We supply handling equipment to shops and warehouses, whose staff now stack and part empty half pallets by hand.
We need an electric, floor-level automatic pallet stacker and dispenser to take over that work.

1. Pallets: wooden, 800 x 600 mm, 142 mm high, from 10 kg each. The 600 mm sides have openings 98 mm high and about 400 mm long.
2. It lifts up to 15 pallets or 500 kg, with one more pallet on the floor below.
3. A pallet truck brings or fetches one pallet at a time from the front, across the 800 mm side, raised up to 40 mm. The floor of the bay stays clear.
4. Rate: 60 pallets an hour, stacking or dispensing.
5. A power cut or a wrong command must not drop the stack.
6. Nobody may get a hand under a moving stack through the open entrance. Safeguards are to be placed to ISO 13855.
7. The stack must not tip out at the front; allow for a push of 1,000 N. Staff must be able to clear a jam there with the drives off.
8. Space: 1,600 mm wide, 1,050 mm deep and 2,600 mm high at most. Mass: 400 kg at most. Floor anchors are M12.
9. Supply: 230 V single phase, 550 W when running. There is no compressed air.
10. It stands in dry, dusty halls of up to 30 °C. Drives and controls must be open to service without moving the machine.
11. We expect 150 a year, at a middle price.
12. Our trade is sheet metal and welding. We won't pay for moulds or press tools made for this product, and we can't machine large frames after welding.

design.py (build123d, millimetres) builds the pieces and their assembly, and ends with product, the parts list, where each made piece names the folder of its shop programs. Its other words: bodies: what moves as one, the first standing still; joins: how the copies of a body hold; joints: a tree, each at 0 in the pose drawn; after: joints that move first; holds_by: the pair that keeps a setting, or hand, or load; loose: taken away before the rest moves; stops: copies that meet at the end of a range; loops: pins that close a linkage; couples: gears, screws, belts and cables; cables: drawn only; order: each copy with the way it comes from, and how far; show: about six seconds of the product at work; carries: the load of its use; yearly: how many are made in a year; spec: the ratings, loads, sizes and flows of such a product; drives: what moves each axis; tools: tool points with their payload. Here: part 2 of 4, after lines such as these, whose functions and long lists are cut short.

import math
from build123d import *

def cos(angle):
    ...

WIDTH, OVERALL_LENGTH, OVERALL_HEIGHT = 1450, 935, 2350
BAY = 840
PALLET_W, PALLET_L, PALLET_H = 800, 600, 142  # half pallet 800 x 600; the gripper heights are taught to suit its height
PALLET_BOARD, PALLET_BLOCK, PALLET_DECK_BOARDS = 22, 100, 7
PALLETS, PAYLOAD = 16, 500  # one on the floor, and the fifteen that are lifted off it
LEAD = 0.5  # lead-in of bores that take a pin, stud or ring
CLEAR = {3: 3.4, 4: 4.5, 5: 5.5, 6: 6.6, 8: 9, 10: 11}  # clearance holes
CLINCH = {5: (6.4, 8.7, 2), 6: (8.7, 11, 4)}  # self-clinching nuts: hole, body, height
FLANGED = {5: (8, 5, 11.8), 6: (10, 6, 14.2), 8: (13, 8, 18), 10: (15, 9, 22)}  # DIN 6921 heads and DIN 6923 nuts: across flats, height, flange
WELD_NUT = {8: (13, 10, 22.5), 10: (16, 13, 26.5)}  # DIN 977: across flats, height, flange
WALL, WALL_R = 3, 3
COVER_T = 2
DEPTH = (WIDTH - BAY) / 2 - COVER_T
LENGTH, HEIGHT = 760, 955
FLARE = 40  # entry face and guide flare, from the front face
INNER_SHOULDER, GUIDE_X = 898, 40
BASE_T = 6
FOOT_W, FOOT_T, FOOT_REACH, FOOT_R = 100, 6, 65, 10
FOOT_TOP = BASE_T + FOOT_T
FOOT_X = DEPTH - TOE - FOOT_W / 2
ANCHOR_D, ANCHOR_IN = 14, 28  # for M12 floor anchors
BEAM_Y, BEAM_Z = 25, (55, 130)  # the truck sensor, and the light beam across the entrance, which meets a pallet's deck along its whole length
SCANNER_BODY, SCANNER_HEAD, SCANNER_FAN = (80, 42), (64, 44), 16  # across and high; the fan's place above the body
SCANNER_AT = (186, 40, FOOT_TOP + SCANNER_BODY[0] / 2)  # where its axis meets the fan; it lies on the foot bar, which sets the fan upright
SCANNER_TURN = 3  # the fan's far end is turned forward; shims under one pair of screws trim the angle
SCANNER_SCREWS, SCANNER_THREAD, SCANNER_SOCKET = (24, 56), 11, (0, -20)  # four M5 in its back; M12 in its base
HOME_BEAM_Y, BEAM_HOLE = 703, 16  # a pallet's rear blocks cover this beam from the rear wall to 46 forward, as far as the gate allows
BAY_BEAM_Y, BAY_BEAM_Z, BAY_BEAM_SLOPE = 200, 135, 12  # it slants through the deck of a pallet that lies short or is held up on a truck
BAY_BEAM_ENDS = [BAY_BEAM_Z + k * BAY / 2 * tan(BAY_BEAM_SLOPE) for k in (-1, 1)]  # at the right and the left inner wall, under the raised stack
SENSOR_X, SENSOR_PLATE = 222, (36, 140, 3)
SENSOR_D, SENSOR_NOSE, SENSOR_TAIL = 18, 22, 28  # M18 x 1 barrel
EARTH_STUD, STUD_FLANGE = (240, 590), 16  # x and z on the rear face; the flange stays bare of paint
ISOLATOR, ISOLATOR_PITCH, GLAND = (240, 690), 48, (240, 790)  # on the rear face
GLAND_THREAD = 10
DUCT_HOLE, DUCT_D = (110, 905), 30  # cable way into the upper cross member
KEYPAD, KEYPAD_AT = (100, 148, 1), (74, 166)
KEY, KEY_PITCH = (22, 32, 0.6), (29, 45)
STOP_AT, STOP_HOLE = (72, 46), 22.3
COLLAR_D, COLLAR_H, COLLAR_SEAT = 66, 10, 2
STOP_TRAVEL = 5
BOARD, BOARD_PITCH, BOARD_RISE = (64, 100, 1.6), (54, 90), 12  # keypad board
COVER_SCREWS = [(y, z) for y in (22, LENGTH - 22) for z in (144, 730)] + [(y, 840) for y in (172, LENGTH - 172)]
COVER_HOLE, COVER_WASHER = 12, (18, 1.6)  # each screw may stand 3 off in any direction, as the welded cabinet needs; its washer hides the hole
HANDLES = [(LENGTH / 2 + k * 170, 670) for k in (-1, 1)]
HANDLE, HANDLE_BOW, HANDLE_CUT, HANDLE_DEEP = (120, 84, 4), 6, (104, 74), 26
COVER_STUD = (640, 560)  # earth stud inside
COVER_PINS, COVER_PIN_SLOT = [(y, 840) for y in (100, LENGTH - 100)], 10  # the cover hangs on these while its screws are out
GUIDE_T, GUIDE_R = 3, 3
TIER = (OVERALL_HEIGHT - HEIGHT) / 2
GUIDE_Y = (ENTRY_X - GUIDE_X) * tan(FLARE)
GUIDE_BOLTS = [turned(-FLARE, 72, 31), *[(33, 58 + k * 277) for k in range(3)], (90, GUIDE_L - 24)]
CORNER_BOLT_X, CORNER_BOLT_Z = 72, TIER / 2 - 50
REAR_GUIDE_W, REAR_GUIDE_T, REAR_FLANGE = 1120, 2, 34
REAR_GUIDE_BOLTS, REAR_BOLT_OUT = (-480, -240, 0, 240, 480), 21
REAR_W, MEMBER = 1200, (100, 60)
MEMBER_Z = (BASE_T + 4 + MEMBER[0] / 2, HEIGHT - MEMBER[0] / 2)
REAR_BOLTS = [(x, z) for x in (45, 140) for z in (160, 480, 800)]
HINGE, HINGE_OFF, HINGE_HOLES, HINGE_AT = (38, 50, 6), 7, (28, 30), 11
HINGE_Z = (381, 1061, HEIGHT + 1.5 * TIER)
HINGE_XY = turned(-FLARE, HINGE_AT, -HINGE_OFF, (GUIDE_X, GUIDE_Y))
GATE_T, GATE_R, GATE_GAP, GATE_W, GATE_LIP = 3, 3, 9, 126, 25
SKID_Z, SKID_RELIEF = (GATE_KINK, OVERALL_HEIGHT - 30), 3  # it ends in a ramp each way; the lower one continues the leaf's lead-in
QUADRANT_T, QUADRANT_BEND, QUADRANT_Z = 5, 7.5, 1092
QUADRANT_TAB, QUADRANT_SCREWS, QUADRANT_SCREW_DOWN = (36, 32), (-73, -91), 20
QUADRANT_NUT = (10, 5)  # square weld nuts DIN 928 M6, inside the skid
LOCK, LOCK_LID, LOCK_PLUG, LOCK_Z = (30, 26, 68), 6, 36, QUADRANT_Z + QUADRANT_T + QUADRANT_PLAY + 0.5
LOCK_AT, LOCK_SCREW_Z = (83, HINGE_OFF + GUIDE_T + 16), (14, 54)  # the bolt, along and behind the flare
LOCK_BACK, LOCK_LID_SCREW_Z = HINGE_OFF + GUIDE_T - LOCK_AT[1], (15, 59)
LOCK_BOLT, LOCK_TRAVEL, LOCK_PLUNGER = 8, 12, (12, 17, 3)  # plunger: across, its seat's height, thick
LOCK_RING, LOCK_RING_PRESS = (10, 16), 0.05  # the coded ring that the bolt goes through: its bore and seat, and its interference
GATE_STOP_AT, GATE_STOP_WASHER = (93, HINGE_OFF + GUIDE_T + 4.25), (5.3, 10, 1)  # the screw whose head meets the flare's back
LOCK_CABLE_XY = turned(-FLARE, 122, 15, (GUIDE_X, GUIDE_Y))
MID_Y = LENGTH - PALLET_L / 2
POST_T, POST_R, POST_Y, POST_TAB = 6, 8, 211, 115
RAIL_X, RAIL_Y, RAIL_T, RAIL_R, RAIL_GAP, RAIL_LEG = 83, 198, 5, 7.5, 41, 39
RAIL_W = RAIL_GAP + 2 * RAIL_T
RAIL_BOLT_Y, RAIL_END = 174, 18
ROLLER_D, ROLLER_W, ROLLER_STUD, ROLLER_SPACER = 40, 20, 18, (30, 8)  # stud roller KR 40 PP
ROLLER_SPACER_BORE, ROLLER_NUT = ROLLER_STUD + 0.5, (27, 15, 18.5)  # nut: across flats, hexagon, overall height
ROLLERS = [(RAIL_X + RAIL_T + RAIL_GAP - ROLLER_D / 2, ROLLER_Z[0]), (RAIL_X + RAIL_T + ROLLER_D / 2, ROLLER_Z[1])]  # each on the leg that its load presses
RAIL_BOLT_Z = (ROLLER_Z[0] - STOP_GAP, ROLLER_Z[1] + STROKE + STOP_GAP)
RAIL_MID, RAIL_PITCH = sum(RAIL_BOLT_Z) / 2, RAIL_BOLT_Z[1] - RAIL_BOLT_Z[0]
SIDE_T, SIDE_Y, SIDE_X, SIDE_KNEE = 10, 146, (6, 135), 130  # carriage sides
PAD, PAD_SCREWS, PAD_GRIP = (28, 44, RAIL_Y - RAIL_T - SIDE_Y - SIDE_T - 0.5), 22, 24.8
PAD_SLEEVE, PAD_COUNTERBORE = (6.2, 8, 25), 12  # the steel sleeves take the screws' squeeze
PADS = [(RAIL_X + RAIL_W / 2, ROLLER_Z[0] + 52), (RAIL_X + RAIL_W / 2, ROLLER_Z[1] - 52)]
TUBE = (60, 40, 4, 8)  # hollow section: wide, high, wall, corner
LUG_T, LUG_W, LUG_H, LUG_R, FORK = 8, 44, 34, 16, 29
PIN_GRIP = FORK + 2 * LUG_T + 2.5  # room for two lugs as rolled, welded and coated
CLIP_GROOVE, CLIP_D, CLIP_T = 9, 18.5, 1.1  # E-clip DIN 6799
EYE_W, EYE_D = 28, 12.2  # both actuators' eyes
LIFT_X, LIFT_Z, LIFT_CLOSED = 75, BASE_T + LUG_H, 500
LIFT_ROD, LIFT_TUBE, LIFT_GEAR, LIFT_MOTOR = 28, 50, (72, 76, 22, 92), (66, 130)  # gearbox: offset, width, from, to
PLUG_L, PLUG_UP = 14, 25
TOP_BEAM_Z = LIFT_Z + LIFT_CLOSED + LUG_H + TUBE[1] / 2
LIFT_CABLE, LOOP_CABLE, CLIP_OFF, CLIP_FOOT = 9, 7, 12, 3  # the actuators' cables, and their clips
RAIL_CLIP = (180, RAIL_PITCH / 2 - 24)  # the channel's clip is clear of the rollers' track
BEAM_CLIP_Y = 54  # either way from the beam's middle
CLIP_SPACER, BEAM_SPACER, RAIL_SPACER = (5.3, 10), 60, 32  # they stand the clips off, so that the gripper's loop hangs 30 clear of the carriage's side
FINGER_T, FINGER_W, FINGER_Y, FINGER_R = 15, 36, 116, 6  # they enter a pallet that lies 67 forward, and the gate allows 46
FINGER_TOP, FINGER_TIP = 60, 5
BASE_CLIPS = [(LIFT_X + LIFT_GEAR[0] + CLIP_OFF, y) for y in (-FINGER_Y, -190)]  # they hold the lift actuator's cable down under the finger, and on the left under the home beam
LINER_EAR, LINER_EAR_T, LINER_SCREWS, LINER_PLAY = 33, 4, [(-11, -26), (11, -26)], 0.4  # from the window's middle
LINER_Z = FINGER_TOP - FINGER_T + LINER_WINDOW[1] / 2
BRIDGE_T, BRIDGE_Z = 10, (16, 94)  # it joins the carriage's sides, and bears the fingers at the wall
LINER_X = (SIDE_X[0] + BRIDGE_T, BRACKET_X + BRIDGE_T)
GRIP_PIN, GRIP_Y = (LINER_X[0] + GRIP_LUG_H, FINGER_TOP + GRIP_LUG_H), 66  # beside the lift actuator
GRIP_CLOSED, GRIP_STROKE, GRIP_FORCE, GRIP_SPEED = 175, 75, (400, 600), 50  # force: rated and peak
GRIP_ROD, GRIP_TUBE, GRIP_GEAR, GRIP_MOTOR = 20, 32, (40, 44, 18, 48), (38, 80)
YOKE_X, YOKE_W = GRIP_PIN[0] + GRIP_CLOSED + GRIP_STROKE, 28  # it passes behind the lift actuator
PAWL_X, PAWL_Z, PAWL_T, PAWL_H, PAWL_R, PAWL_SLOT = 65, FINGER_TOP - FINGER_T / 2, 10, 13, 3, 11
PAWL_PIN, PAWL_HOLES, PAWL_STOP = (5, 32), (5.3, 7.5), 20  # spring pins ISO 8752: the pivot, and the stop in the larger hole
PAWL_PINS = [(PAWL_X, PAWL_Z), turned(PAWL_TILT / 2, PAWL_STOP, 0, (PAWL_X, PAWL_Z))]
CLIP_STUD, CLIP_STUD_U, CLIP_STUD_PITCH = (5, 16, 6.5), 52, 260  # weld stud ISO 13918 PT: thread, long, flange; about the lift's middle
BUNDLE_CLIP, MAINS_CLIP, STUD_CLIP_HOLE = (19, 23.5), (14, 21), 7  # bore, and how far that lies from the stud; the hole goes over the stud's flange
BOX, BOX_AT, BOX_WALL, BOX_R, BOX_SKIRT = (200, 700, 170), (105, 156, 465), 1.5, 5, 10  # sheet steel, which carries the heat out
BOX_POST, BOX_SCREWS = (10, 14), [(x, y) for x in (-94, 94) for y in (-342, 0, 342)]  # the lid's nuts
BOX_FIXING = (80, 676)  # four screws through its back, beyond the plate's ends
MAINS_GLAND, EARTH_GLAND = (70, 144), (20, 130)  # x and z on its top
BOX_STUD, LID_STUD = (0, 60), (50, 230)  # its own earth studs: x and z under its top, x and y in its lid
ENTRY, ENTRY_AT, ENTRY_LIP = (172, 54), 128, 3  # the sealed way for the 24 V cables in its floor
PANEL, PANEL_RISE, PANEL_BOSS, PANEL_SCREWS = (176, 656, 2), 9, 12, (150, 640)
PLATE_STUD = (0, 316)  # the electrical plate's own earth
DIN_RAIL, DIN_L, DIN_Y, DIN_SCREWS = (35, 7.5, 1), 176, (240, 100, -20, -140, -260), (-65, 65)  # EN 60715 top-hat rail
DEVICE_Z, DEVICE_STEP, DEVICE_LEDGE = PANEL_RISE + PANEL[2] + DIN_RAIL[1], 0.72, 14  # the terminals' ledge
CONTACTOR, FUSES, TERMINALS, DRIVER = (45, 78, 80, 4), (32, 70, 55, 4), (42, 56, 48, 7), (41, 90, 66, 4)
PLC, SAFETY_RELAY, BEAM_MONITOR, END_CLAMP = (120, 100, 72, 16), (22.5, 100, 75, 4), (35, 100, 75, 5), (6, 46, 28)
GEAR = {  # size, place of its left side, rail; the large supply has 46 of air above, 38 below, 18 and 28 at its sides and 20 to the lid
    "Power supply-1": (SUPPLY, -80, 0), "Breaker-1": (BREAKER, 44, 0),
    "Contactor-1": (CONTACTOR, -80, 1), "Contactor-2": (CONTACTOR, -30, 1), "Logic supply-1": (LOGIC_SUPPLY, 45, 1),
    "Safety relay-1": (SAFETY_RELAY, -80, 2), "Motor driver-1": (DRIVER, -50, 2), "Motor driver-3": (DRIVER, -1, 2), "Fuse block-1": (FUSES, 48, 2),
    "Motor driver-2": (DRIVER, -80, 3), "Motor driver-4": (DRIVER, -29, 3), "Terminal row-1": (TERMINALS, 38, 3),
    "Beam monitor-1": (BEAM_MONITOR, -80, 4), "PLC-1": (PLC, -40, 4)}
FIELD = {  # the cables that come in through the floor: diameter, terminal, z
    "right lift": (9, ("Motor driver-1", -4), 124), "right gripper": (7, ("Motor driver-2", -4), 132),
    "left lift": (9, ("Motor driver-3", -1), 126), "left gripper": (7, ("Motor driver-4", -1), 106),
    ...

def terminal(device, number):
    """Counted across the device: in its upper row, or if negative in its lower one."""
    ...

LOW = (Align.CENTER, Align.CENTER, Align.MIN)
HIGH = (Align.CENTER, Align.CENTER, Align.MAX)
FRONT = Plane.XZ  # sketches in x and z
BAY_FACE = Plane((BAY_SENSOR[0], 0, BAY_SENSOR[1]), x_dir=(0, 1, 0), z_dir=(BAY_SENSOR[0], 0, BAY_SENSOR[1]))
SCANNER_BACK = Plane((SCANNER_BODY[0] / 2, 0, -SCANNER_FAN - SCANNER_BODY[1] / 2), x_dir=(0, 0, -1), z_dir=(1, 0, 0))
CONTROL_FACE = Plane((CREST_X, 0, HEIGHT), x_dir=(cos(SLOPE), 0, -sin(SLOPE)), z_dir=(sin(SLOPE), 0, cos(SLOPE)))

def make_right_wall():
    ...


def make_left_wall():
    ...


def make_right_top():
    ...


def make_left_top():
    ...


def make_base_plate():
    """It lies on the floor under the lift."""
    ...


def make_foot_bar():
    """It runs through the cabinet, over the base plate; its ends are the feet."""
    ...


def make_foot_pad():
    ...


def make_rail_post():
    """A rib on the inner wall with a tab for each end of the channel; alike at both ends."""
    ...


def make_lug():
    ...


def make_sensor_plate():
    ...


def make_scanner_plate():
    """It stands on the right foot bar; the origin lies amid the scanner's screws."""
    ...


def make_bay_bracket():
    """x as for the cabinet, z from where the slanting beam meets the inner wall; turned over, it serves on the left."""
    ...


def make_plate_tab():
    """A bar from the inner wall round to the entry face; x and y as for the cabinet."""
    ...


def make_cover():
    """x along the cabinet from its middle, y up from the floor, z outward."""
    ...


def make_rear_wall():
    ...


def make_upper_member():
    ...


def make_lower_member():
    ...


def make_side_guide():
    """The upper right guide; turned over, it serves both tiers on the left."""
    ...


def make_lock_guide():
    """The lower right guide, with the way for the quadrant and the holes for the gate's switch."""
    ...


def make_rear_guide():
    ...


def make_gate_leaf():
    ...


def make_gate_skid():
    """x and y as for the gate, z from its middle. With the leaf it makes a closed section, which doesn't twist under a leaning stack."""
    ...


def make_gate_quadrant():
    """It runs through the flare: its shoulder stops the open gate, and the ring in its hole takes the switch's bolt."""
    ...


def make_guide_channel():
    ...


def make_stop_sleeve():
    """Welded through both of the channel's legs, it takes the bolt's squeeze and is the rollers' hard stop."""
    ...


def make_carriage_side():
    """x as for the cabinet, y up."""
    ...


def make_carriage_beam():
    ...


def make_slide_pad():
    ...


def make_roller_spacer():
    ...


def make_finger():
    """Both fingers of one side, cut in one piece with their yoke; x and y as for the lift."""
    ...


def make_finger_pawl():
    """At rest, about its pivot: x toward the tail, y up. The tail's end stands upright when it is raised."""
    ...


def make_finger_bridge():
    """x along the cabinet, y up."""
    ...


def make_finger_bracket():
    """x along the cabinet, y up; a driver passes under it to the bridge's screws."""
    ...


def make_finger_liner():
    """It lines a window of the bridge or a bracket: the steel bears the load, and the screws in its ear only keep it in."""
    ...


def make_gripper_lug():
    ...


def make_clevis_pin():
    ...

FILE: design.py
# ---- Bought units

def actuator_housing(closed, rod, tube, gear, motor, sideways):
    """Rear pin along y at the origin, the rod toward +z, the motor at +x."""
    offset, wide, low, high = gear
    with BuildPart() as housing:
        with BuildSketch(Plane.XY.offset(low)):
            with Locations((offset / 2, 0)):
                SlotCenterToCenter(offset, wide)
        extrude(amount=high - low)
        fillet(housing.edges().group_by(Axis.Z)[0] + housing.edges().group_by(Axis.Z)[-1], 3)
        with BuildSketch(FRONT):
            Circle(rod / 2)
            Rectangle(rod, low, align=(Align.CENTER, Align.MIN))
            Circle(EYE_D / 2, mode=Mode.SUBTRACT)
        extrude(amount=EYE_W / 2, both=True)
        with BuildSketch(Plane.XY.offset(high)):
            RectangleRounded(tube, tube, tube / 3)
            Circle(rod / 2 + 0.15, mode=Mode.SUBTRACT)
        extrude(amount=closed - high - rod - 6)
        with Locations((offset, 0, high)):
            Cylinder(motor[0] / 2, motor[1], align=LOW)
            fillet(housing.edges(Select.LAST).group_by(Axis.Z)[-1], 4)
            Cylinder(motor[0] / 2 + 1.5, 8, align=LOW)  # the motor's flange
            with Locations(Location((0, 2 - motor[0] / 2, PLUG_UP), (90, 0, 0)) if sideways else (0, 0, motor[1] - 2)):
                Cylinder(8, PLUG_L + 2, align=LOW)  # sealed, keyed plug
    return housing.part


def actuator_rod(closed, rod, gear):
    """Its eye is the origin."""
    with BuildPart() as ram:
        Cylinder(rod / 2, closed - gear[3], align=HIGH)
        with Locations(FRONT):
            Cylinder(rod / 2 + 2, EYE_W)
            Hole(EYE_D / 2)
    return ram.part


def make_lift_actuator():
    return actuator_housing(LIFT_CLOSED, LIFT_ROD, LIFT_TUBE, LIFT_GEAR, LIFT_MOTOR, True)


def make_lift_rod():
    return actuator_rod(LIFT_CLOSED, LIFT_ROD - 0.2, LIFT_GEAR)


def make_gripper_actuator():
    return actuator_housing(GRIP_CLOSED, GRIP_ROD, GRIP_TUBE, GRIP_GEAR, GRIP_MOTOR, False)


def make_gripper_rod():
    return actuator_rod(GRIP_CLOSED, GRIP_ROD, GRIP_GEAR)


def make_roller_stud():
    with BuildPart() as stud:
        Cylinder(ROLLER_STUD / 2, 36.4, align=HIGH)
        chamfer(stud.edges().group_by(Axis.Z)[0], 1)
        Cylinder(16, 0.7, align=LOW)
        Cylinder(12, ROLLER_W + 1.6, align=LOW)
        with Locations((0, 0, ROLLER_W + 0.9)):
            Cylinder(16, 0.7, align=LOW)
        with BuildSketch(Plane.XY.offset(ROLLER_W + 1.6)):
            RegularPolygon(4, 6, major_radius=False)
        extrude(amount=-6, mode=Mode.SUBTRACT)
    return stud.part


def make_roller_ring():
    with BuildPart() as ring:
        with Locations((0, 0, 0.8)):
            Cylinder(ROLLER_D / 2, ROLLER_W, align=LOW)
        chamfer(ring.edges().filter_by(GeomType.CIRCLE), 1)
        Hole(12.03)
    return ring.part


def hinge_leaf(fixed):
    """Pin along z; the fixed leaf lies toward +x, the other toward -x, both with their backs at +y."""
    wide, high, thick = HINGE
    way, knuckle = (1 if fixed else -1), HINGE_OFF - 0.5
    with BuildPart() as leaf:
        with BuildSketch(FRONT.offset(-HINGE_OFF)) as face:
            with Locations((way * (wide + 3) / 2, 0)):
                Rectangle(wide + 3, high)
            fillet(face.vertices().group_by(Axis.X)[-1 if fixed else 0], 7)
        extrude(amount=thick)
        Cylinder(knuckle, high)
        with Locations(*([(0, 0, 0)] if fixed else [(0, 0, k * (high / 2 - 0.1)) for k in (-1, 1)])):
            Box(2 * knuckle + 2, 2 * knuckle + 2, high / 2, mode=Mode.SUBTRACT)
        Cylinder(3 if fixed else 3.05, high, mode=Mode.ADD if fixed else Mode.SUBTRACT)
        with Locations(FRONT.offset(thick - HINGE_OFF)), Locations((way * HINGE_HOLES[0], 0)), GridLocations(0, HINGE_HOLES[1], 1, 2):
            CounterSinkHole(CLEAR[6] / 2, 6.72, counter_sink_angle=90)
    return leaf.part


def make_hinge_fixed_leaf():
    return hinge_leaf(True)


def make_hinge_moving_leaf():
    return hinge_leaf(False)


def make_handle():
    wide, high, thick = HANDLE
    box = (HANDLE_CUT[0] - 0.4, HANDLE_CUT[1] - 0.4)
    with BuildPart() as handle:
        with BuildSketch() as face:
            with BuildLine():
                ThreePointArc((-wide / 2, high / 2), (0, high / 2 + HANDLE_BOW), (wide / 2, high / 2))
                Line((wide / 2, high / 2), (wide / 2, -high / 2))
                ThreePointArc((wide / 2, -high / 2), (0, -high / 2 - HANDLE_BOW), (-wide / 2, -high / 2))
                Line((-wide / 2, -high / 2), (-wide / 2, high / 2))
            make_face()
            fillet(face.vertices(), 6)
        extrude(amount=thick)
        fillet(handle.edges().group_by(Axis.Z)[-1], 2.5)
        with BuildSketch():
            RectangleRounded(*box, 4)
        extrude(amount=-HANDLE_DEEP)
        with BuildSketch(Plane.YZ):  # the scoop, and the lip that the fingers hook under
            with BuildLine():
                Polyline((2 - box[1] / 2, thick), (box[1] / 2 - 16, thick), (box[1] / 2 - 16, -1), (box[1] / 2 - 2, -1), (box[1] / 2 - 2, 2 - HANDLE_DEEP), (4, 2 - HANDLE_DEEP))
                TangentArc((4, 2 - HANDLE_DEEP), (2 - box[1] / 2, thick), tangent=(-1, 0))
            make_face()
        extrude(amount=box[0] / 2 - 5, both=True, mode=Mode.SUBTRACT)
        with BuildSketch(Plane.YZ):  # barbs behind the cover
            for k in (-1, 1):
                Polygon((k * box[1] / 2, -COVER_T), (k * (box[1] / 2 + 0.7), -COVER_T), (k * box[1] / 2, -COVER_T - 5), align=None)
        extrude(amount=15, both=True)
    return handle.part


def make_gate_switch():
    """The bolt's axis is z; the face at -y lies on the flare's back."""
    across, seat_z, thick = LOCK_PLUNGER
    with BuildPart() as switch:
        with Locations((0, LOCK_BACK, 0)):
            Box(*LOCK, align=(Align.CENTER, Align.MIN, Align.MIN))
        fillet(switch.edges().filter_by(Axis.Z), 2)
        Hole(LOCK_BOLT / 2 + 0.05, seat_z)
        with Locations((0, 0, seat_z)):
            Cylinder(across / 2 + 0.1, thick + LOCK_TRAVEL, align=LOW, mode=Mode.SUBTRACT)
        with Locations((0, 0, LOCK[2])):
            Hole(6, 6)  # M12 socket
        with Locations(FRONT.offset(-LOCK_BACK)), Locations(*[(0, z) for z in LOCK_SCREW_Z]):
            Hole(2, 10.5)
        with Locations(FRONT.offset(-LOCK_BACK - LOCK[1])), Locations(*[(0, z) for z in LOCK_LID_SCREW_Z]):
            Hole(1.5, 5)
    return switch.part


def make_gate_switch_lid():
    with BuildPart() as lid:
        with Locations((0, LOCK_BACK + LOCK[1], 8)):
            Box(LOCK[0] - 4, LOCK_LID, LOCK[2] - 10, align=(Align.CENTER, Align.MIN, Align.MIN))
        fillet(lid.edges().group_by(Axis.Y)[-1], 2)
        with Locations(FRONT), Locations(*[(0, z) for z in LOCK_LID_SCREW_Z]):
            Cylinder(CLEAR[3] / 2, 2 * LOCK[1], mode=Mode.SUBTRACT)
        with BuildSketch(FRONT.offset(-LOCK_BACK - LOCK[1] - LOCK_LID)):  # the socket for the hand release's key
            with Locations((0, sum(LOCK_LID_SCREW_Z) / 2)):
                Circle(5)
                RegularPolygon(3.5, 3, rotation=90, mode=Mode.SUBTRACT)
        extrude(amount=3, mode=Mode.SUBTRACT)
    return lid.part


def make_gate_switch_plug():
    with BuildPart() as plug:
        Cylinder(7.5, LOCK_PLUG, align=LOW)
        chamfer(plug.edges().group_by(Axis.Z)[-1], 3)
        Cylinder(6, 5, align=HIGH)
    return plug.part


def make_gate_switch_bolt():
    across, seat_z, thick = LOCK_PLUNGER
    with BuildPart() as bolt:
        with Locations((0, 0, seat_z)):
            Cylinder(LOCK_BOLT / 2, seat_z + LOCK_TRAVEL, align=HIGH)
            Cylinder(across / 2, thick, align=LOW)
        chamfer(bolt.edges().group_by(Axis.Z)[0], 0.5)
    return bolt.part


def make_keypad():
    with BuildPart() as keypad:
        with BuildSketch():
            RectangleRounded(*KEYPAD[:2], 3)
        extrude(amount=KEYPAD[2])
        with BuildSketch(Plane.XY.offset(KEYPAD[2])):
            with GridLocations(*KEY_PITCH, 3, 3):
                RectangleRounded(*KEY[:2], 3)
        extrude(amount=KEY[2])
    return keypad.part


def make_stop_collar():
    with BuildPart() as collar:
        with BuildSketch(FRONT):
            Polygon((STOP_HOLE / 2, 0), (COLLAR_D / 2, 0), (COLLAR_D / 2, 2), (19, COLLAR_H), (15.2, COLLAR_H), (15.2, COLLAR_SEAT), (STOP_HOLE / 2, COLLAR_SEAT), align=None)
        revolve(axis=Axis.Z)
    return collar.part


def make_stop_button_body():
    with BuildPart() as body:
        Cylinder(14.75, 11, align=LOW)
        fillet(body.edges().group_by(Axis.Z)[-1], 1.2)
        Cylinder(11, 13, align=HIGH)
        with Locations((0, 0, 11)):
            Hole(9.15, STOP_TRAVEL + 1)
    return body.part


def make_stop_button_head():
    with BuildPart() as head:
        with Locations((0, 0, 39)):
            Cylinder(15, 19, align=HIGH)
        fillet(head.edges().group_by(Axis.Z)[-1], 9.5)
        fillet(head.edges().group_by(Axis.Z)[0], 1.5)
        with Locations((0, 0, STOP_TRAVEL + 5)):
            Cylinder(9, 12, align=LOW)
    return head.part


def make_stop_button_contacts():
    with BuildPart() as contacts:
        with Locations((0, 0, -13)):
            Box(29.5, 29.5, 6, align=HIGH)
        with Locations((0, 0, -19)), GridLocations(10, 0, 2, 1):
            Box(9.7, 38, 28, align=HIGH)
    return contacts.part


def make_isolator_plate():
    with BuildPart() as plate:
        with BuildSketch():
            RectangleRounded(64, 64, 3)
        extrude(amount=6)
        fillet(plate.edges().group_by(Axis.Z)[-1], 1)
        Hole(4.1)
        with Locations((0, 0, 6)), GridLocations(ISOLATOR_PITCH, ISOLATOR_PITCH, 2, 2):
            CounterBoreHole(CLEAR[4] / 2, 4.2, 3)
    return plate.part


def make_isolator_legend():
    """It clips over the plate's screws."""
    with BuildPart() as legend:
        with BuildSketch(Plane.XY.offset(6)):
            RectangleRounded(60, 60, 2)
        extrude(amount=0.8)
        Hole(4.1)
    return legend.part


def make_isolator_knob():
    with BuildPart() as knob:
        with Locations((0, 0, 6.9)):
            Cone(25, 23, 9.1, align=LOW)
        with BuildSketch(Plane.XY.offset(16)):
            RectangleRounded(13, 52, 4)
        extrude(amount=20)
        fillet(knob.edges().group_by(Axis.Z)[-1], 2)
        with BuildSketch(Plane.XY.offset(36)):  # the padlock's slide
            RectangleRounded(3.5, 44, 1.5)
        extrude(amount=0.8)
        with BuildSketch(Plane.XY.offset(27)):
            with Locations((0, 22)):
                RectangleRounded(14, 10, 2)
        extrude(amount=10)
        Cylinder(4, 26)
    return knob.part


def make_isolator_body():
    with BuildPart() as body:
        with BuildSketch(Plane.XY.offset(-WALL)):
            RectangleRounded(58, 58, 4)
        extrude(amount=-48)
        with Locations((0, 0, -WALL)):
            Hole(4.1, 10.1)
            with GridLocations(ISOLATOR_PITCH, ISOLATOR_PITCH, 2, 2):
                Hole(2, 12)
    return body.part


def gland(d, across, high, cord):
    with BuildPart() as body:
        Cylinder(across / 2 - 0.5, high, align=LOW)
        fillet(body.edges().group_by(Axis.Z)[-1], across / 5)
        with BuildSketch():
            RegularPolygon(across / 2, 6, major_radius=False)
        extrude(amount=0.6 * high)
        Cylinder(d / 2, GLAND_THREAD, align=HIGH)
        Hole(cord / 2 + 0.1)
    return body.part


def make_duct_grommet():
    with BuildPart() as grommet:
        with Locations((0, 0, 1), (0, 0, -WALL - 1)):
            Cylinder(DUCT_D / 2 + 2, 2)
        fillet(grommet.edges().filter_by(GeomType.CIRCLE), 0.8)
        Cylinder(DUCT_D / 2, WALL, align=HIGH)
        Hole(DUCT_D / 2 - 2.5)
    return grommet.part


def make_mains_plug():
    with BuildPart() as plug:
        with BuildSketch(FRONT):
            Polygon((0, 0), (18.4, 0), (18.4, 17.5), (19.75, 17.5), (19.75, 21), (13, 42), (7, 46), (6, 66), (0, 66), align=None)
        revolve(axis=Axis.Z)
        with GridLocations(19, 0, 2, 1):
            Cylinder(2.4, 19, align=HIGH)  # CEE 7/7
    return plug.part


def make_light_sensor():
    """The lens looks toward -z; the hexagon seats on the plate."""
    with BuildPart() as sensor:
        Cylinder(SENSOR_D / 2, SENSOR_NOSE + SENSOR_PLATE[2], align=HIGH)
        chamfer(sensor.edges().group_by(Axis.Z)[0], 0.8)
        Cylinder(SENSOR_D / 2, SENSOR_TAIL - 8, align=LOW)
        Cylinder(5, SENSOR_TAIL, align=LOW)
        with BuildSketch():
            RegularPolygon(12, 6, major_radius=False)
        extrude(amount=4)
        with Locations((0, 0, -SENSOR_NOSE - SENSOR_PLATE[2])):
            Hole(7, 0.6)
    return sensor.part


def make_safety_scanner():
    """Its fan lies in z = 0 and opens toward -x; its back is at +x."""
    across, high = SCANNER_BODY
    with BuildPart() as scanner:
        with BuildSketch(Plane.XY.offset(-SCANNER_FAN)):
            RectangleRounded(across, across, 6)
        extrude(amount=-high)
        with Locations((0, 0, -SCANNER_FAN)):
            Cylinder(SCANNER_HEAD[0] / 2, SCANNER_HEAD[1], align=LOW)
        fillet(scanner.edges().group_by(Axis.Z)[-1], 4)
        with Locations((*SCANNER_SOCKET, -SCANNER_FAN - high)):
            Cylinder(7.5, PLUG_L, align=HIGH)  # sealed, keyed plug
        with Locations(SCANNER_BACK), GridLocations(*SCANNER_SCREWS, 2, 2):
            Hole(2.5, SCANNER_THREAD)
    return scanner.part


def make_din_rail():
    wide, high, t = DIN_RAIL
    with BuildPart() as rail:
        with BuildSketch(Plane.YZ):
            Rectangle(wide - 8, high, align=(Align.CENTER, Align.MIN))
            with Locations((0, high)):
                Rectangle(wide, t, align=(Align.CENTER, Align.MAX))
                Rectangle(wide - 8 - 2 * t, high - t, align=(Align.CENTER, Align.MAX), mode=Mode.SUBTRACT)
        extrude(amount=DIN_L / 2, both=True)
        with Locations(*[(x, 0) for x in DIN_SCREWS]):
            Hole(CLEAR[5] / 2)
    return rail.part


def rail_foot(high, *outline):
    """The section of a housing that clips on the top-hat rail; outline: the rest of its upper half."""
    lip = DIN_RAIL[0] / 2
    with BuildSketch() as section:
        Polygon((0, 0), (lip, 0), (lip, -1), (lip - 0.6, -1), (lip, -4), (lip + 1.5, -4), (lip + 1.5, 0), (high / 2, 0), *outline, align=None)
        mirror(about=Plane.YZ)
    return Plane.YZ * section.sketch


def rail_device(size):
    """A housing with a row of terminals above and below."""
    wide, high, deep, ways = size
    step, ledge = deep * DEVICE_STEP, high / 2 - DEVICE_LEDGE
    with BuildPart() as device:
        extrude(rail_foot(high, (high / 2, step), (ledge, step), (ledge, deep), (0, deep)), amount=wide / 2, both=True)
        with Locations((0, 0, step)), GridLocations(wide / ways, high - DEVICE_LEDGE, ways, 2):
            Hole(min(wide / ways / 2 - 1, 3), 3)
        with Locations((0, 0, deep)):
            Box(wide - 6, high - 38, 1, mode=Mode.SUBTRACT)
    return device.part


def make_end_clamp():
    wide, high, deep = END_CLAMP
    with BuildPart() as clamp:
        extrude(rail_foot(high, (high / 2, deep / 2), (high / 4, deep), (0, deep)), amount=wide / 2, both=True)
    return clamp.part


def make_control_box():
    wide, high, rim = *BOX[:2], BOX[2] - BOX_WALL
    with BuildPart() as box:
        with BuildSketch():
            RectangleRounded(wide, high, BOX_R)
        extrude(amount=rim)
        with BuildSketch(Plane.XY.offset(rim)):
            RectangleRounded(wide - 2 * BOX_WALL, high - 2 * BOX_WALL, BOX_R - BOX_WALL)
        extrude(amount=BOX_WALL - rim, mode=Mode.SUBTRACT)
        with Locations(*[(*at, rim) for at in BOX_SCREWS]):
            Box(BOX_POST[0], BOX_POST[0] + 4, BOX_POST[1], align=HIGH)
            Hole(2, BOX_POST[1])
        with GridLocations(*PANEL_SCREWS, 2, 2):
            Cylinder(PANEL_BOSS / 2, PANEL_RISE, align=LOW)
            with Locations((0, 0, PANEL_RISE)):
                Hole(2.5, PANEL_RISE - BOX_WALL)
        with Locations((0, 0, BOX_WALL)), GridLocations(*BOX_FIXING, 2, 2):
            Hole(4, BOX_WALL)  # with room for the welded bars' tolerance
        with BuildSketch(FRONT.offset(-high / 2)):
            with Locations(MAINS_GLAND):
                Circle(10.25)  # for an M20 gland
            with Locations(EARTH_GLAND):
                Circle(6.25)  # for an M12 gland
        extrude(amount=BOX_WALL, mode=Mode.SUBTRACT)
        with BuildSketch(FRONT.offset(high / 2)):
            with Locations((0, ENTRY_AT)):
                RectangleRounded(*ENTRY, 4)
        extrude(amount=-BOX_WALL, mode=Mode.SUBTRACT)
    return box.part


def make_control_box_lid():
    """z = 0 lies on the box's rim."""
    inside = (BOX[0] + 1, BOX[1] + 1)
    with BuildPart() as lid:
        with BuildSketch(Plane.XY.offset(BOX_WALL)):
            RectangleRounded(inside[0] + 2 * BOX_WALL, inside[1] + 2 * BOX_WALL, BOX_R + BOX_WALL)
        extrude(amount=-BOX_SKIRT)
        fillet(lid.edges().group_by(Axis.Z)[-1], 2)
        with BuildSketch():
            RectangleRounded(*inside, BOX_R)
        extrude(amount=-BOX_SKIRT, mode=Mode.SUBTRACT)
        with Locations(*BOX_SCREWS):
            Hole(CLEAR[4] / 2)
    return lid.part


def make_entry_grommet():
    """x as for the box, y along its depth; z = 0 is the underside of its floor."""
    with BuildPart() as grommet:
        with BuildSketch(Plane.XY.offset(ENTRY_LIP)):
            RectangleRounded(ENTRY[0] + 2 * ENTRY_LIP, ENTRY[1] + 2 * ENTRY_LIP, 4 + ENTRY_LIP)
        extrude(amount=-BOX_WALL - 2 * ENTRY_LIP)
        with BuildSketch():
            Rectangle(*BOX[:2])
            RectangleRounded(*ENTRY, 4, mode=Mode.SUBTRACT)
        extrude(amount=-BOX_WALL, mode=Mode.SUBTRACT)
        for d, end, z in FIELD.values():
            with Locations((terminal(*end)[0], z - ENTRY_AT)):
                Hole(d / 2)
    return grommet.part


def cable_clip(d, off=CLIP_OFF, hole=CLEAR[5]):
    """Screw at the origin, the cable along y."""
    r = d / 2
    with BuildPart() as clip:
        with BuildSketch(FRONT):
            with Locations((off, r + 1.5)):
                Circle(r + 1.5)
            with Locations((off, 0)):
                Rectangle(off + 6, CLIP_FOOT, align=(Align.MAX, Align.MIN))
            with Locations((off, r + 1.5)):
                Circle(r, mode=Mode.SUBTRACT)
        extrude(amount=6, both=True)
        Hole(hole / 2)
    return clip.part


def make_ring_terminal():
    with BuildPart() as terminal:
        Cylinder(6, 0.8, align=LOW)
        Box(12, 4, 0.8, align=(Align.MIN, Align.CENTER, Align.MIN))
        with Locations(Plane.YZ.offset(11)), Locations((0, 2.4)):
            Cylinder(2.4, 10.5, align=LOW)
        Hole(3.2)
    return terminal.part


def make_pallet():
    across = (PALLET_W - PALLET_BLOCK) / 2
    with BuildPart() as pallet:
        with GridLocations(across, 0, 3, 1):
            Box(PALLET_BLOCK, PALLET_L, PALLET_BOARD, align=LOW)
        with Locations((0, 0, PALLET_BOARD)), GridLocations(across, PALLET_L - PALLET_BLOCK, 3, 2):
            Box(PALLET_BLOCK - 6, PALLET_BLOCK - 6, PALLET_H - 3 * PALLET_BOARD, align=LOW)
        with Locations((0, 0, PALLET_H - PALLET_BOARD)):
            with GridLocations(0, PALLET_L - PALLET_BLOCK, 1, 2):
                Box(PALLET_W - 4, PALLET_BLOCK - 2, PALLET_BOARD, align=HIGH)
            with GridLocations(2 * across / (PALLET_DECK_BOARDS - 1), 0, PALLET_DECK_BOARDS, 1):
                Box(PALLET_BLOCK, PALLET_L, PALLET_BOARD, align=LOW)
    return pallet.part

# ---- Standard parts

def hexagon(across, high):
    with BuildPart() as blank:
        Cylinder(across / 2 / cos(30), high, align=LOW)
        chamfer(blank.edges().filter_by(GeomType.CIRCLE), across * 0.07)
        with BuildSketch():
            RegularPolygon(across / 2 - 0.01, 6, major_radius=False)
        extrude(amount=high, mode=Mode.INTERSECT)
    return blank.part


def nut(d, across, high):
    with BuildPart() as part:
        add(hexagon(across, high))
        Hole(d / 2)
    return part.part


def lock_nut(d, across, thread_high, high):
    with BuildPart() as part:
        add(hexagon(across, thread_high))
        Cylinder(0.47 * across, high, align=LOW)  # the crown round the nylon ring
        chamfer(part.edges().group_by(Axis.Z)[-1], 0.06 * across)
        Hole(d / 2)
    return part.part


def flanged_head(d):
    across, high, rim = FLANGED[d]  # the teeth under the flange are left off
    with BuildPart() as head:
        add(hexagon(across, high))
        with BuildSketch(FRONT):
            Polygon((0, 0), (rim / 2, 0), (rim / 2, 0.15 * d), (0, 0.55 * d), align=None)
        revolve(axis=Axis.Z)
    return head.part


def flange_bolt(d, length):
    with BuildPart() as bolt:
        Cylinder(d / 2, length, align=HIGH)
        chamfer(bolt.edges().group_by(Axis.Z)[0], 0.6)
        add(flanged_head(d))
    return bolt.part


def flange_nut(d):
    with BuildPart() as part:
        add(flanged_head(d))
        Hole(d / 2)
    return part.part


def socket_screw(d, length, head, high, key, crown):
    """Cap screw, or with a large crown a button head."""
    with BuildPart() as screw:
        Cylinder(head / 2, high, align=LOW)
        fillet(screw.edges().group_by(Axis.Z)[-1], crown)
        Cylinder(d / 2, length, align=HIGH)
        chamfer(screw.edges().group_by(Axis.Z)[0], 0.12 * d)
        with BuildSketch(Plane.XY.offset(high)):
            RegularPolygon(key / 2, 6, major_radius=False)
        extrude(amount=-0.55 * high, mode=Mode.SUBTRACT)
    return screw.part


def washer_screw(length, outside, thick):
    """An M6 button head with its captive washer; the length is taken under the head."""
    with BuildPart() as screw:
        Cylinder(outside / 2, thick, align=LOW)
        with Locations((0, 0, thick)):
            add(socket_screw(6, length, 10.5, 3.3, 4, 2.8))
    return screw.part


def countersunk_screw(length):
    with BuildPart() as screw:
        with BuildSketch(FRONT):
            Polygon((0, 0), (6.72, 0), (3, -3.72), (3, 0.6 - length), (2.4, -length), (0, -length), align=None)
        revolve(axis=Axis.Z)
        with BuildSketch():
            RegularPolygon(2, 6, major_radius=False)
        extrude(amount=-2.4, mode=Mode.SUBTRACT)
    return screw.part


def ring(bore, outside, high):
    with BuildPart() as part:
        Cylinder(outside / 2, high, align=LOW)
        Hole(bore / 2)
    return part.part


def clinch_nut(d):
    hole, body, high = CLINCH[d]
    with BuildPart() as part:
        Cylinder(body / 2, high, align=LOW)
        Cylinder(hole / 2, 0.9, align=HIGH)
        Hole(d / 2)
    return part.part


def weld_nut(d):
    across, high, rim = WELD_NUT[d]
    with BuildPart() as part:
        add(hexagon(across, high))
        Cylinder(rim / 2, d / 4, align=LOW)
        Hole(d / 2)
    return part.part


def make_quadrant_nut():
    across, high = QUADRANT_NUT
    with BuildPart() as part:
        Box(across, across, high, align=LOW)
        Hole(3)
    return part.part


def make_pawl_pin():
    """Its slit faces -x, along the line of the load."""
    d, length = PAWL_PIN
    with BuildPart() as pin:
        Cylinder(d / 2, length)
        chamfer(pin.edges().filter_by(GeomType.CIRCLE), LEAD)
        Hole(d / 2 - 1)
        Box(d, 0.6, length, align=(Align.MAX, Align.CENTER, Align.CENTER), mode=Mode.SUBTRACT)
    return pin.part


def weld_stud(d, length, rim):
    with BuildPart() as stud:
        Cylinder(rim / 2, 1, align=LOW)
        Cylinder(d / 2, length, align=LOW)
        chamfer(stud.edges().group_by(Axis.Z)[-1], 0.6)
    return stud.part


def clinch_stud(length):
    with BuildPart() as stud:
        Cylinder(3, length, align=LOW)
        chamfer(stud.edges().group_by(Axis.Z)[-1], 0.6)
    return stud.part


def make_e_clip():
    with BuildPart() as clip:
        with BuildSketch():
            Circle(CLIP_D / 2)
            Circle(CLIP_GROOVE / 2, mode=Mode.SUBTRACT)
            Polygon((0, -3.8), (3, -3.8), (CLIP_D / 2, -4.3), (CLIP_D / 2, 4.3), (3, 3.8), (0, 3.8), align=None, mode=Mode.SUBTRACT)
        extrude(amount=CLIP_T)
    return clip.part


# ---- Places: each list has the right side first

X, Y, Z = Vector(1, 0, 0), Vector(0, 1, 0), Vector(0, 0, 1)
SIDES = (1, -1)
UPRIGHT = Location(FRONT)
UNITS = [Pos(BAY / 2, MID_Y, 0), Pos(-BAY / 2, MID_Y, 0) * Rot(0, 0, 180)]  # one lift unit serves both cabinets
HINGES = Pos(BAY / 2 + HINGE_XY[0], HINGE_XY[1], 0)
ON_FLARE = HINGES * Rot(0, 0, -FLARE)
SWITCH = ON_FLARE * Pos(*LOCK_AT, LOCK_Z)
SWITCH_PLUG = SWITCH * Pos(0, 0, LOCK[2])
CONTROLS = Pos(BAY / 2, 0, 0) * Location(CONTROL_FACE)
STOP_BUTTON = CONTROLS * Pos(*STOP_AT, COLLAR_SEAT)
KEYPAD_BOARD = CONTROLS * Pos(*KEYPAD_AT, -BOARD_RISE) * Rot(180, 0, 0)
LEVELS = (HEIGHT, HEIGHT + TIER, OVERALL_HEIGHT)
TAG_WAYS = ((90, -90, 0, 180), (0, 180), (0,), (0,), (0, 180), (0, 90, 180), (0,))  # of the ring terminals on both cabinets, both covers, the electrical plate, the control box and its lid
OLD, USED = (8, 13), (0, 2, 4, 6, 11, 15)
NEW = [k for k in range(PALLETS) if k not in OLD + USED]


def seat(point, way, along=None):
    return Location(Plane(point, x_dir=along or (X if abs(way.X) < 0.5 else Y), z_dir=way))


def spot(side, x, y, z):
    """A point of the right or left cabinet."""
    return Vector(side * (BAY / 2 + x), y, z)


def upright(x, y, z, angle=0):
    return Pos(x, y, z) * UPRIGHT * Rot(0, 0, angle)


def fork(y):
    return [y + k * (FORK + LUG_T) / 2 for k in (-1, 1)]


def behind(places, depth):
    """The nuts' places for screws that clamp this depth."""
    return [place * Pos(0, 0, -depth) * Rot(180, 0, 0) for place in places]


def grid(place, pitch):
    return [place * Pos(i * pitch[0] / 2, j * pitch[1] / 2, 0) for i in (-1, 1) for j in (-1, 1)]


def on_flanges(level, side_t, rear_t, way):
    """The guides' bolt pattern, so far above or below a level; the rear guide's top edge has no bolts."""
    return [*[seat(spot(side, GUIDE_X + x, GUIDE_Y + y, level) + way * side_t, way) for side in SIDES for x, y in GUIDE_BOLTS],
            *[seat(Vector(x, LENGTH + REAR_BOLT_OUT, level) + way * rear_t, way) for x in REAR_GUIDE_BOLTS if level < OVERALL_HEIGHT]]


LIFTS = [unit * Pos(LIFT_X, 0, LIFT_Z) for unit in UNITS]
GRIP_DRIVES = [unit * seat((GRIP_PIN[0], GRIP_Y, GRIP_PIN[1]), X, Z) for unit in UNITS]
LIFT_EYES, GRIP_EYES = [(LIFT_X, 0, LIFT_Z + z) for z in (0, LIFT_CLOSED)], [(x, GRIP_Y, GRIP_PIN[1]) for x in (GRIP_PIN[0], YOKE_X)]
LUGS = [unit * upright(x, at, z, angle) for unit in UNITS for (x, y, z), angle in zip(LIFT_EYES, (0, 180)) for at in fork(y)]
GRIP_LUGS = [unit * upright(x, at, z, angle) for unit in UNITS for (x, y, z), angle in zip(GRIP_EYES, (-90, 0)) for at in fork(y)]
PINS = [unit * upright(x, y - FORK / 2 - LUG_T, z) for unit in UNITS for x, y, z in LIFT_EYES + GRIP_EYES]
CLIPS = [pin * Pos(0, 0, -PIN_GRIP - CLIP_T - 0.05) * Rot(0, 0, 180) for pin in PINS]
ROLLER_SEATS = [unit * seat((x, k * (SIDE_Y + SIDE_T), z), k * Y) for unit in UNITS for k in SIDES for x, z in ROLLERS]
PAD_SEATS = [unit * seat((x, k * (SIDE_Y + SIDE_T), z), k * Y) for unit in UNITS for k in SIDES for x, z in PADS]
LINERS = [unit * seat((x, k * FINGER_Y, LINER_Z), X, ear * Y) for unit in UNITS for x, ear in zip(LINER_X, SIDES) for k in SIDES]
PAWLS = [unit * upright(PAWL_X, k * FINGER_Y, PAWL_Z) for unit in UNITS for k in SIDES]
PAWL_PIN_SEATS = [unit * upright(x, k * FINGER_Y, z) for unit in UNITS for k in SIDES for x, z in PAWL_PINS]
RAIL_BOLTS = [unit * seat((RAIL_X + RAIL_W, k * RAIL_BOLT_Y, z), X) for unit in UNITS for k in SIDES for z in RAIL_BOLT_Z]
COVERS = [seat(spot(side, DEPTH, LENGTH / 2, 0), side * X, side * Y) for side in SIDES]
COVER_PIN_SEATS = [seat(spot(side, DEPTH + COVER_T, y, z), -side * X) for side in SIDES for y, z in COVER_PINS]
COVER_SEATS = [seat(spot(side, DEPTH + COVER_T, y, z), side * X) for side in SIDES for y, z in COVER_SCREWS]
REAR_SEATS = [seat(spot(side, x, LENGTH + WALL, z), Y) for side in SIDES for x, z in REAR_BOLTS]
FLANGE_SEATS = [*on_flanges(LEVELS[0], GUIDE_T, REAR_GUIDE_T, Z), *on_flanges(LEVELS[1], GUIDE_T, REAR_GUIDE_T, Z), *on_flanges(LEVELS[2], 0, 0, Z)]
CORNER_SEATS = [seat(spot(side, GUIDE_X + CORNER_BOLT_X, LENGTH - GUIDE_T, level + TIER / 2 + k * CORNER_BOLT_Z), -Y) for level in LEVELS[:2] for side in SIDES for k in (-1, 1)]
HINGE_SEATS = [frame * seat((k * HINGE_HOLES[0], HINGE_OFF - HINGE[2], z + j * HINGE_HOLES[1] / 2), -Y) for frame, k in ((ON_FLARE, 1), (HINGES, -1)) for z in HINGE_Z for j in (-1, 1)]
HINGE_NUTS = [behind([place], HINGE[2] + t)[0] for place, t in zip(HINGE_SEATS, [WALL] * 2 + [GUIDE_T] * 4 + [GATE_T] * 6)]
QUADRANT_SEATS = [HINGES * seat((x, HINGE_OFF - QUADRANT_T, QUADRANT_Z + QUADRANT_T - QUADRANT_SCREW_DOWN), -Y) for x in QUADRANT_SCREWS]
GATE_STOP = ON_FLARE * seat((*GATE_STOP_AT, QUADRANT_Z), -Z)
SENSOR_PLATES = [seat(spot(side, SENSOR_X, y, FOOT_TOP), side * X, side * Y) for side in SIDES for y in (BEAM_Y, HOME_BEAM_Y)]
SENSOR_SPOTS = {  # side, y and z
    "Beam emitter-1": (1, BEAM_Y, BEAM_Z[1]), "Light sensor-1": (1, HOME_BEAM_Y, BEAM_Z[0]),
    "Truck sensor-1": (-1, BEAM_Y, BEAM_Z[0]), "Beam receiver-1": (-1, BEAM_Y, BEAM_Z[1]), "Light sensor-2": (-1, HOME_BEAM_Y, BEAM_Z[0])}
SENSORS = {name: seat(spot(side, SENSOR_X + SENSOR_PLATE[2], y, z), side * X) for name, (side, y, z) in SENSOR_SPOTS.items()}
SCANNER = Pos(spot(1, *SCANNER_AT)) * Rot(0, 0, SCANNER_TURN) * UPRIGHT
SCANNER_SEAT = SCANNER * Location(SCANNER_BACK)
BAY_BRACKETS = [Pos(spot(side, 0, BAY_BEAM_Y, z)) * Rot(0, turn, 0) for side, z, turn in zip(SIDES, BAY_BEAM_ENDS, (0, 180))]
BAY_SENSORS = [place * Location(BAY_FACE) for place in BAY_BRACKETS]
CONTROL_BOX = seat(spot(1, *BOX_AT), X, Y)
BOX_LID = CONTROL_BOX * Pos(0, 0, BOX[2] - BOX_WALL)
PLATE = CONTROL_BOX * Pos(0, 0, PANEL_RISE)
BOX_GLANDS = [CONTROL_BOX * seat((x, BOX[1] / 2, z), Y, Z) for x, z in (MAINS_GLAND, EARTH_GLAND)]
DIN_RAILS = [PLATE * Pos(0, y, PANEL[2]) for y in DIN_Y]
DIN_SEATS = [rail * Pos(x, 0, DIN_RAIL[2]) for rail in DIN_RAILS for x in DIN_SCREWS]
ON_RAIL = {device: CONTROL_BOX * Pos(left + size[0] / 2, DIN_Y[rail], DEVICE_Z) for device, (size, left, rail) in GEAR.items()}
BEAM_SPACERS = [unit * seat((LIFT_X + TUBE[0] / 2, k * BEAM_CLIP_Y, TOP_BEAM_Z), X, k * Y) for unit in UNITS for k in SIDES]
RAIL_SPACERS = [unit * seat((RAIL_X + RAIL_W, -RAIL_CLIP[0], RAIL_MID + RAIL_CLIP[1]), X, -Y) for unit in UNITS]
BEAM_CLIPS, RAIL_CLIPS = [place * Pos(0, 0, BEAM_SPACER) for place in BEAM_SPACERS], [place * Pos(0, 0, RAIL_SPACER) for place in RAIL_SPACERS]
LIFT_CLIPS = [unit * seat((*at, BASE_T), Z, -X) for unit in UNITS for at in BASE_CLIPS]
CLIP_STUDS = [CONTROLS * Pos(CLIP_STUD_U, MID_Y + k * CLIP_STUD_PITCH / 2, -WALL) * Rot(180, 0, 0) for k in (-1, 1)]
BUNDLE_CLIPS, MAINS_CLIPS = [place * Rot(0, 0, 180) for place in CLIP_STUDS], [place * Pos(0, 0, CLIP_FOOT) for place in CLIP_STUDS]
EARTH_STUDS = [
    *[seat(spot(side, EARTH_STUD[0], LENGTH - WALL, EARTH_STUD[1]), -Y, side * X) for side in SIDES],
    *[seat(spot(side, DEPTH, *COVER_STUD), -side * X, Y) for side in SIDES]]
BOX_STUDS = [CONTROL_BOX * seat((BOX_STUD[0], BOX[1] / 2 - BOX_WALL, BOX_STUD[1]), -Y), BOX_LID * seat((*LID_STUD, 0), -Z, -Y)]
EARTH_SEATS = [*[stud * Pos(0, 0, 1) for stud in EARTH_STUDS], PLATE * Pos(*PLATE_STUD, PANEL[2]), *[stud * Pos(0, 0, 1) for stud in BOX_STUDS]]
TAGS = [place * Pos(0, 0, 0.8 * k) * Rot(0, 0, angle) for place, ways in zip(EARTH_SEATS, TAG_WAYS) for k, angle in enumerate(ways)]
ISOLATOR_SEAT = seat(spot(1, ISOLATOR[0], LENGTH, ISOLATOR[1]), Y, -X)
GLAND_SEAT = seat(spot(1, GLAND[0], LENGTH, GLAND[1]), Y)
SWITCH_GLAND = Pos(spot(1, *LOCK_CABLE_XY, HEIGHT)) * Rot(0, 0, -FLARE)
PLUG_SEAT = seat((BAY / 2 - 100, LENGTH + WALL + MEMBER[1] + 25, 19.75), X)


if __name__ == "__main__":
    base_plate, rail_post, lug, sensor_plate, plate_tab, cover = make_base_plate(), make_rail_post(), make_lug(), make_sensor_plate(), make_plate_tab(), make_cover()
    foot_bar, guide, rear_guide, channel, sleeve = make_foot_bar(), make_side_guide(), make_rear_guide(), make_guide_channel(), make_stop_sleeve()
    carriage_side, beam, pad, spacer, pin = make_carriage_side(), make_carriage_beam(), make_slide_pad(), make_roller_spacer(), make_clevis_pin()
    finger, bridge, bracket, liner, gripper_lug = make_finger(), make_finger_bridge(), make_finger_bracket(), make_finger_liner(), make_gripper_lug()
    lift_actuator, lift_rod, gripper_actuator, gripper_rod = make_lift_actuator(), make_lift_rod(), make_gripper_actuator(), make_gripper_rod()
    roller_stud, roller_ring, e_clip, foot_pad = make_roller_stud(), make_roller_ring(), make_e_clip(), make_foot_pad()
    fixed_leaf, moving_leaf, handle, sensor, din_rail = make_hinge_fixed_leaf(), make_hinge_moving_leaf(), make_handle(), make_light_sensor(), make_din_rail()
    driver, contactor, end_clamp, bay_bracket = rail_device(DRIVER), rail_device(CONTACTOR), make_end_clamp(), make_bay_bracket()
    pawl, pawl_pin, beam_spacer, rail_spacer = make_finger_pawl(), make_pawl_pin(), ring(*CLIP_SPACER, BEAM_SPACER), ring(*CLIP_SPACER, RAIL_SPACER)
    loop_clip, lift_clip, large_gland, small_gland = cable_clip(LOOP_CABLE), cable_clip(LIFT_CABLE), gland(20, 25, 27, 9), gland(12, 15, 20, 4)
    clip_stud, bundle_clip, mains_clip, clip_nut = weld_stud(*CLIP_STUD), cable_clip(*BUNDLE_CLIP, STUD_CLIP_HOLE), cable_clip(*MAINS_CLIP, STUD_CLIP_HOLE), flange_nut(5)
    tag, stud, duct_grommet, pallet = make_ring_terminal(), weld_stud(6, 12, STUD_FLANGE), make_duct_grommet(), make_pallet()
    m8x16, m10x20, m10x70, m6x16 = flange_bolt(8, 16), flange_bolt(10, 20), flange_bolt(10, 70), countersunk_screw(16)
    m6x35, quadrant_screw = socket_screw(6, 35, 10, 6, 5, 0.5), socket_screw(6, 16, 10.5, 3.3, 4, 2.8)
    cover_screw, fixing_screw = washer_screw(12, *COVER_WASHER), washer_screw(10, 12, 1.6)
    m5x40, m5x70 = [socket_screw(5, length, 8.5, 5, 4, 0.4) for length in (40, 70)]
    m5x8, m5x12 = [socket_screw(5, length, 9.5, 2.75, 3, 2.3) for length in (8, 12)]
    m4x12, m4x16 = [socket_screw(4, length, 7.6, 2.2, 2.5, 1.8) for length in (12, 16)]
    m3x6, m3x10 = [socket_screw(3, length, 5.7, 1.65, 2, 1.3) for length in (6, 10)]
    nut6, gate_nut, nut8, sensor_nut, large_nut, small_nut = nut(6, 10, 5.2), flange_nut(6), flange_nut(8), nut(SENSOR_D, 24, 4), nut(20, 26, 6), nut(12, 17, 5)
    quadrant_nut, lock_nut6, roller_nut = make_quadrant_nut(), lock_nut(6, 10, 5.2, 7), lock_nut(ROLLER_STUD, *ROLLER_NUT)
    weld_nut8, weld_nut10, clinch5, clinch6, cover_pin = weld_nut(8), weld_nut(10), clinch_nut(5), clinch_nut(6), clinch_stud(16)
    standoff, pad_sleeve, toothed_washer = ring(3, 4.2, BOARD_RISE), ring(*PAD_SLEEVE), ring(6.4, 11, 0.7)

    assembly = Compound(children=[
        Pos(BAY / 2, 0, 0) * make_right_wall(),  # Right wall-1
        Pos(-BAY / 2, 0, 0) * make_left_wall(),  # Left wall-1
        Pos(BAY / 2, 0, 0) * make_right_top(),  # Right top-1
        Pos(-BAY / 2, 0, 0) * make_left_top(),  # Left top-1
        *[unit * base_plate for unit in UNITS],  # Base plate
        *[Pos(spot(side, FOOT_X, OVERALL_LENGTH / 2 - FOOT_REACH, BASE_T)) * foot_bar for side in SIDES],  # Foot bar
        *[Pos(spot(side, FOOT_X, y - FOOT_REACH, 0)) * foot_pad for side in SIDES for y in (ANCHOR_IN, OVERALL_LENGTH - ANCHOR_IN)],  # Foot pad
        *[unit * Pos(0, 0, RAIL_MID) * Rot(turn, 0, 0) * Pos(0, POST_Y, 0) * rail_post for unit in UNITS for turn in (0, 180)],  # Rail post
        *[place * lug for place in LUGS],  # Lug
        *[place * sensor_plate for place in SENSOR_PLATES],  # Sensor plate
        SCANNER_SEAT * make_scanner_plate(),  # Scanner plate-1
        *[place * bay_bracket for place in BAY_BRACKETS],  # Bay bracket
        *[Pos(BAY / 2, 0, BOX_AT[2] + k * BOX_FIXING[1] / 2) * plate_tab for k in (-1, 1)],  # Plate tab
        *[place * cover for place in COVERS],  # Cover
        *[place * Pos(y - LENGTH / 2, z, COVER_T) * handle for place in COVERS for y, z in HANDLES],  # Handle
        *[place * cover_pin for place in COVER_PIN_SEATS],  # Cover pin
        *[place * cover_screw for place in COVER_SEATS],  # Cover screw
        *[place * clinch6 for place in behind(COVER_SEATS, COVER_T + WALL)],  # Cover nut
        Pos(0, LENGTH, 0) * UPRIGHT * make_rear_wall(),  # Rear wall-1
        Pos(0, LENGTH + WALL, MEMBER_Z[1]) * make_upper_member(),  # Upper member-1
        Pos(0, LENGTH + WALL, MEMBER_Z[0]) * make_lower_member(),  # Lower member-1
        *[place * m10x20 for place in REAR_SEATS],  # Rear bolt
        *[place * weld_nut10 for place in behind(REAR_SEATS, 2 * WALL) + behind(RAIL_BOLTS, RAIL_W + POST_T)],  # Weld nut M10
        Pos(spot(1, GUIDE_X, GUIDE_Y, LEVELS[0] + TIER / 2)) * make_lock_guide(),  # Lock guide-1
        Pos(spot(1, GUIDE_X, GUIDE_Y, LEVELS[1] + TIER / 2)) * guide,  # Side guide-1
        *[Pos(spot(-1, GUIDE_X, GUIDE_Y, level + TIER / 2)) * Rot(0, 180, 0) * guide for level in LEVELS[:2]],  # Side guide
        *[Pos(0, LENGTH, level + TIER / 2) * rear_guide for level in LEVELS[:2]],  # Rear guide
        *[place * m8x16 for place in FLANGE_SEATS],  # Flange bolt
        *[place * weld_nut8 for place in on_flanges(LEVELS[0], WALL, WALL, -Z)],  # Weld nut M8
        *[place * nut8 for place in on_flanges(LEVELS[1], GUIDE_T, REAR_GUIDE_T, -Z) + on_flanges(LEVELS[2], GUIDE_T, 0, -Z)],  # Flange nut
        *[place * m8x16 for place in CORNER_SEATS],  # Corner bolt
        *[place * nut8 for place in behind(CORNER_SEATS, GUIDE_T + REAR_GUIDE_T)],  # Corner nut
        HINGES * make_gate_leaf(),  # Gate leaf-1
        HINGES * Pos(0, 0, sum(SKID_Z) / 2) * make_gate_skid(),  # Gate skid-1
        HINGES * Pos(0, 0, QUADRANT_Z) * make_gate_quadrant(),  # Gate quadrant-1
        *[ON_FLARE * Pos(0, 0, z) * fixed_leaf for z in HINGE_Z],  # Hinge fixed leaf
        *[HINGES * Pos(0, 0, z) * moving_leaf for z in HINGE_Z],  # Hinge moving leaf
        *[place * m6x16 for place in HINGE_SEATS],  # Hinge screw
        *[place * clinch6 for place in HINGE_NUTS[:2]],  # Hinge press nut
        *[place * lock_nut6 for place in HINGE_NUTS[2:6]],  # Hinge nut
        *[place * gate_nut for place in HINGE_NUTS[6:]],  # Gate nut
        *[place * quadrant_screw for place in QUADRANT_SEATS],  # Quadrant screw
        *[place * quadrant_nut for place in behind(QUADRANT_SEATS, QUADRANT_T + GATE_T)],  # Quadrant nut
        GATE_STOP * ring(*GATE_STOP_WASHER),  # Gate stop washer-1
        GATE_STOP * Pos(0, 0, GATE_STOP_WASHER[2]) * socket_screw(5, 6, 8.5, 5, 4, 0.4),  # Gate stop screw-1
        ON_FLARE * Pos(*LOCK_AT, QUADRANT_Z) * ring(LOCK_RING[0], LOCK_RING[1] + LOCK_RING_PRESS, QUADRANT_T),  # Locking ring-1
        SWITCH * make_gate_switch(),  # Gate switch-1
        SWITCH * make_gate_switch_lid(),  # Gate switch lid-1
        *[SWITCH * seat((0, LOCK_BACK + LOCK[1] + LOCK_LID, z), Y) * m3x10 for z in LOCK_LID_SCREW_Z],  # Lid screw
        SWITCH_PLUG * make_gate_switch_plug(),  # Gate switch plug-1
        SWITCH * make_gate_switch_bolt(),  # Gate switch bolt-1
        *[ON_FLARE * seat((LOCK_AT[0], HINGE_OFF, LOCK_Z + z), -Y) * m4x12 for z in LOCK_SCREW_Z],  # Switch screw
        *[unit * Pos(RAIL_X, 0, RAIL_MID) * Rot(turn, 0, 0) * Pos(0, RAIL_Y, 0) * channel for unit in UNITS for turn in (0, 180)],  # Guide channel
        *[place * sleeve for place in behind(RAIL_BOLTS, 0)],  # Stop sleeve
        *[place * m10x70 for place in RAIL_BOLTS],  # Rail bolt
        *[unit * upright(0, k * (SIDE_Y + SIDE_T / 2), 0) * carriage_side for unit in UNITS for k in SIDES],  # Carriage side
        *[unit * upright(LIFT_X, 0, TOP_BEAM_Z) * beam for unit in UNITS],  # Carriage beam
        *[place * spacer for place in ROLLER_SEATS],  # Roller spacer
        *[place * Pos(0, 0, ROLLER_SPACER[1]) * roller_stud for place in ROLLER_SEATS],  # Roller stud
        *[place * Pos(0, 0, ROLLER_SPACER[1]) * roller_ring for place in ROLLER_SEATS],  # Roller ring
        *[place * roller_nut for place in behind(ROLLER_SEATS, SIDE_T)],  # Roller nut
        *[place * pad for place in PAD_SEATS],  # Slide pad
        *[place * Pos(0, k * PAD_SCREWS / 2, 0) * pad_sleeve for place in PAD_SEATS for k in SIDES],  # Pad sleeve
        *[place * Pos(0, k * PAD_SCREWS / 2, PAD_SLEEVE[2]) * m6x35 for place in PAD_SEATS for k in SIDES],  # Pad screw
        *[unit * seat((LINER_X[0] - BRIDGE_T / 2, 0, 0), X, Y) * bridge for unit in UNITS],  # Finger bridge
        *[unit * seat((LINER_X[1] - BRIDGE_T / 2, 0, 0), k * X, k * Y) * bracket for unit in UNITS for k in SIDES],  # Finger bracket
        *[place * liner for place in LINERS],  # Finger liner
        *[place * Pos(*at, LINER_EAR_T) * m5x12 for place in LINERS for at in LINER_SCREWS],  # Liner screw
        *[unit * Pos(0, 0, FINGER_TOP) * finger for unit in UNITS],  # Finger
        *[place * pawl for place in PAWLS],  # Finger pawl
        *[place * pawl_pin for place in PAWL_PIN_SEATS],  # Pawl pin
        *[place * gripper_lug for place in GRIP_LUGS],  # Gripper lug
        *[place * lift_actuator for place in LIFTS],  # Lift actuator
        *[place * Pos(0, 0, LIFT_CLOSED) * lift_rod for place in LIFTS],  # Lift rod
        *[place * gripper_actuator for place in GRIP_DRIVES],  # Gripper actuator
        *[place * Pos(0, 0, GRIP_CLOSED + GRIP_STROKE) * gripper_rod for place in GRIP_DRIVES],  # Gripper rod
        *[place * pin for place in PINS],  # Clevis pin
        *[place * e_clip for place in CLIPS],  # E-clip
        SCANNER * make_safety_scanner(),  # Safety scanner-1
        *[place * m5x12 for place in grid(SCANNER_SEAT * Pos(0, 0, SENSOR_PLATE[2]), SCANNER_SCREWS)],  # Scanner screw
        SENSORS["Beam receiver-1"] * sensor,  # Beam receiver-1
        SENSORS["Beam emitter-1"] * sensor,  # Beam emitter-1
        SENSORS["Truck sensor-1"] * sensor,  # Truck sensor-1
        *[place * sensor for place in (SENSORS["Light sensor-1"], SENSORS["Light sensor-2"], *BAY_SENSORS)],  # Light sensor
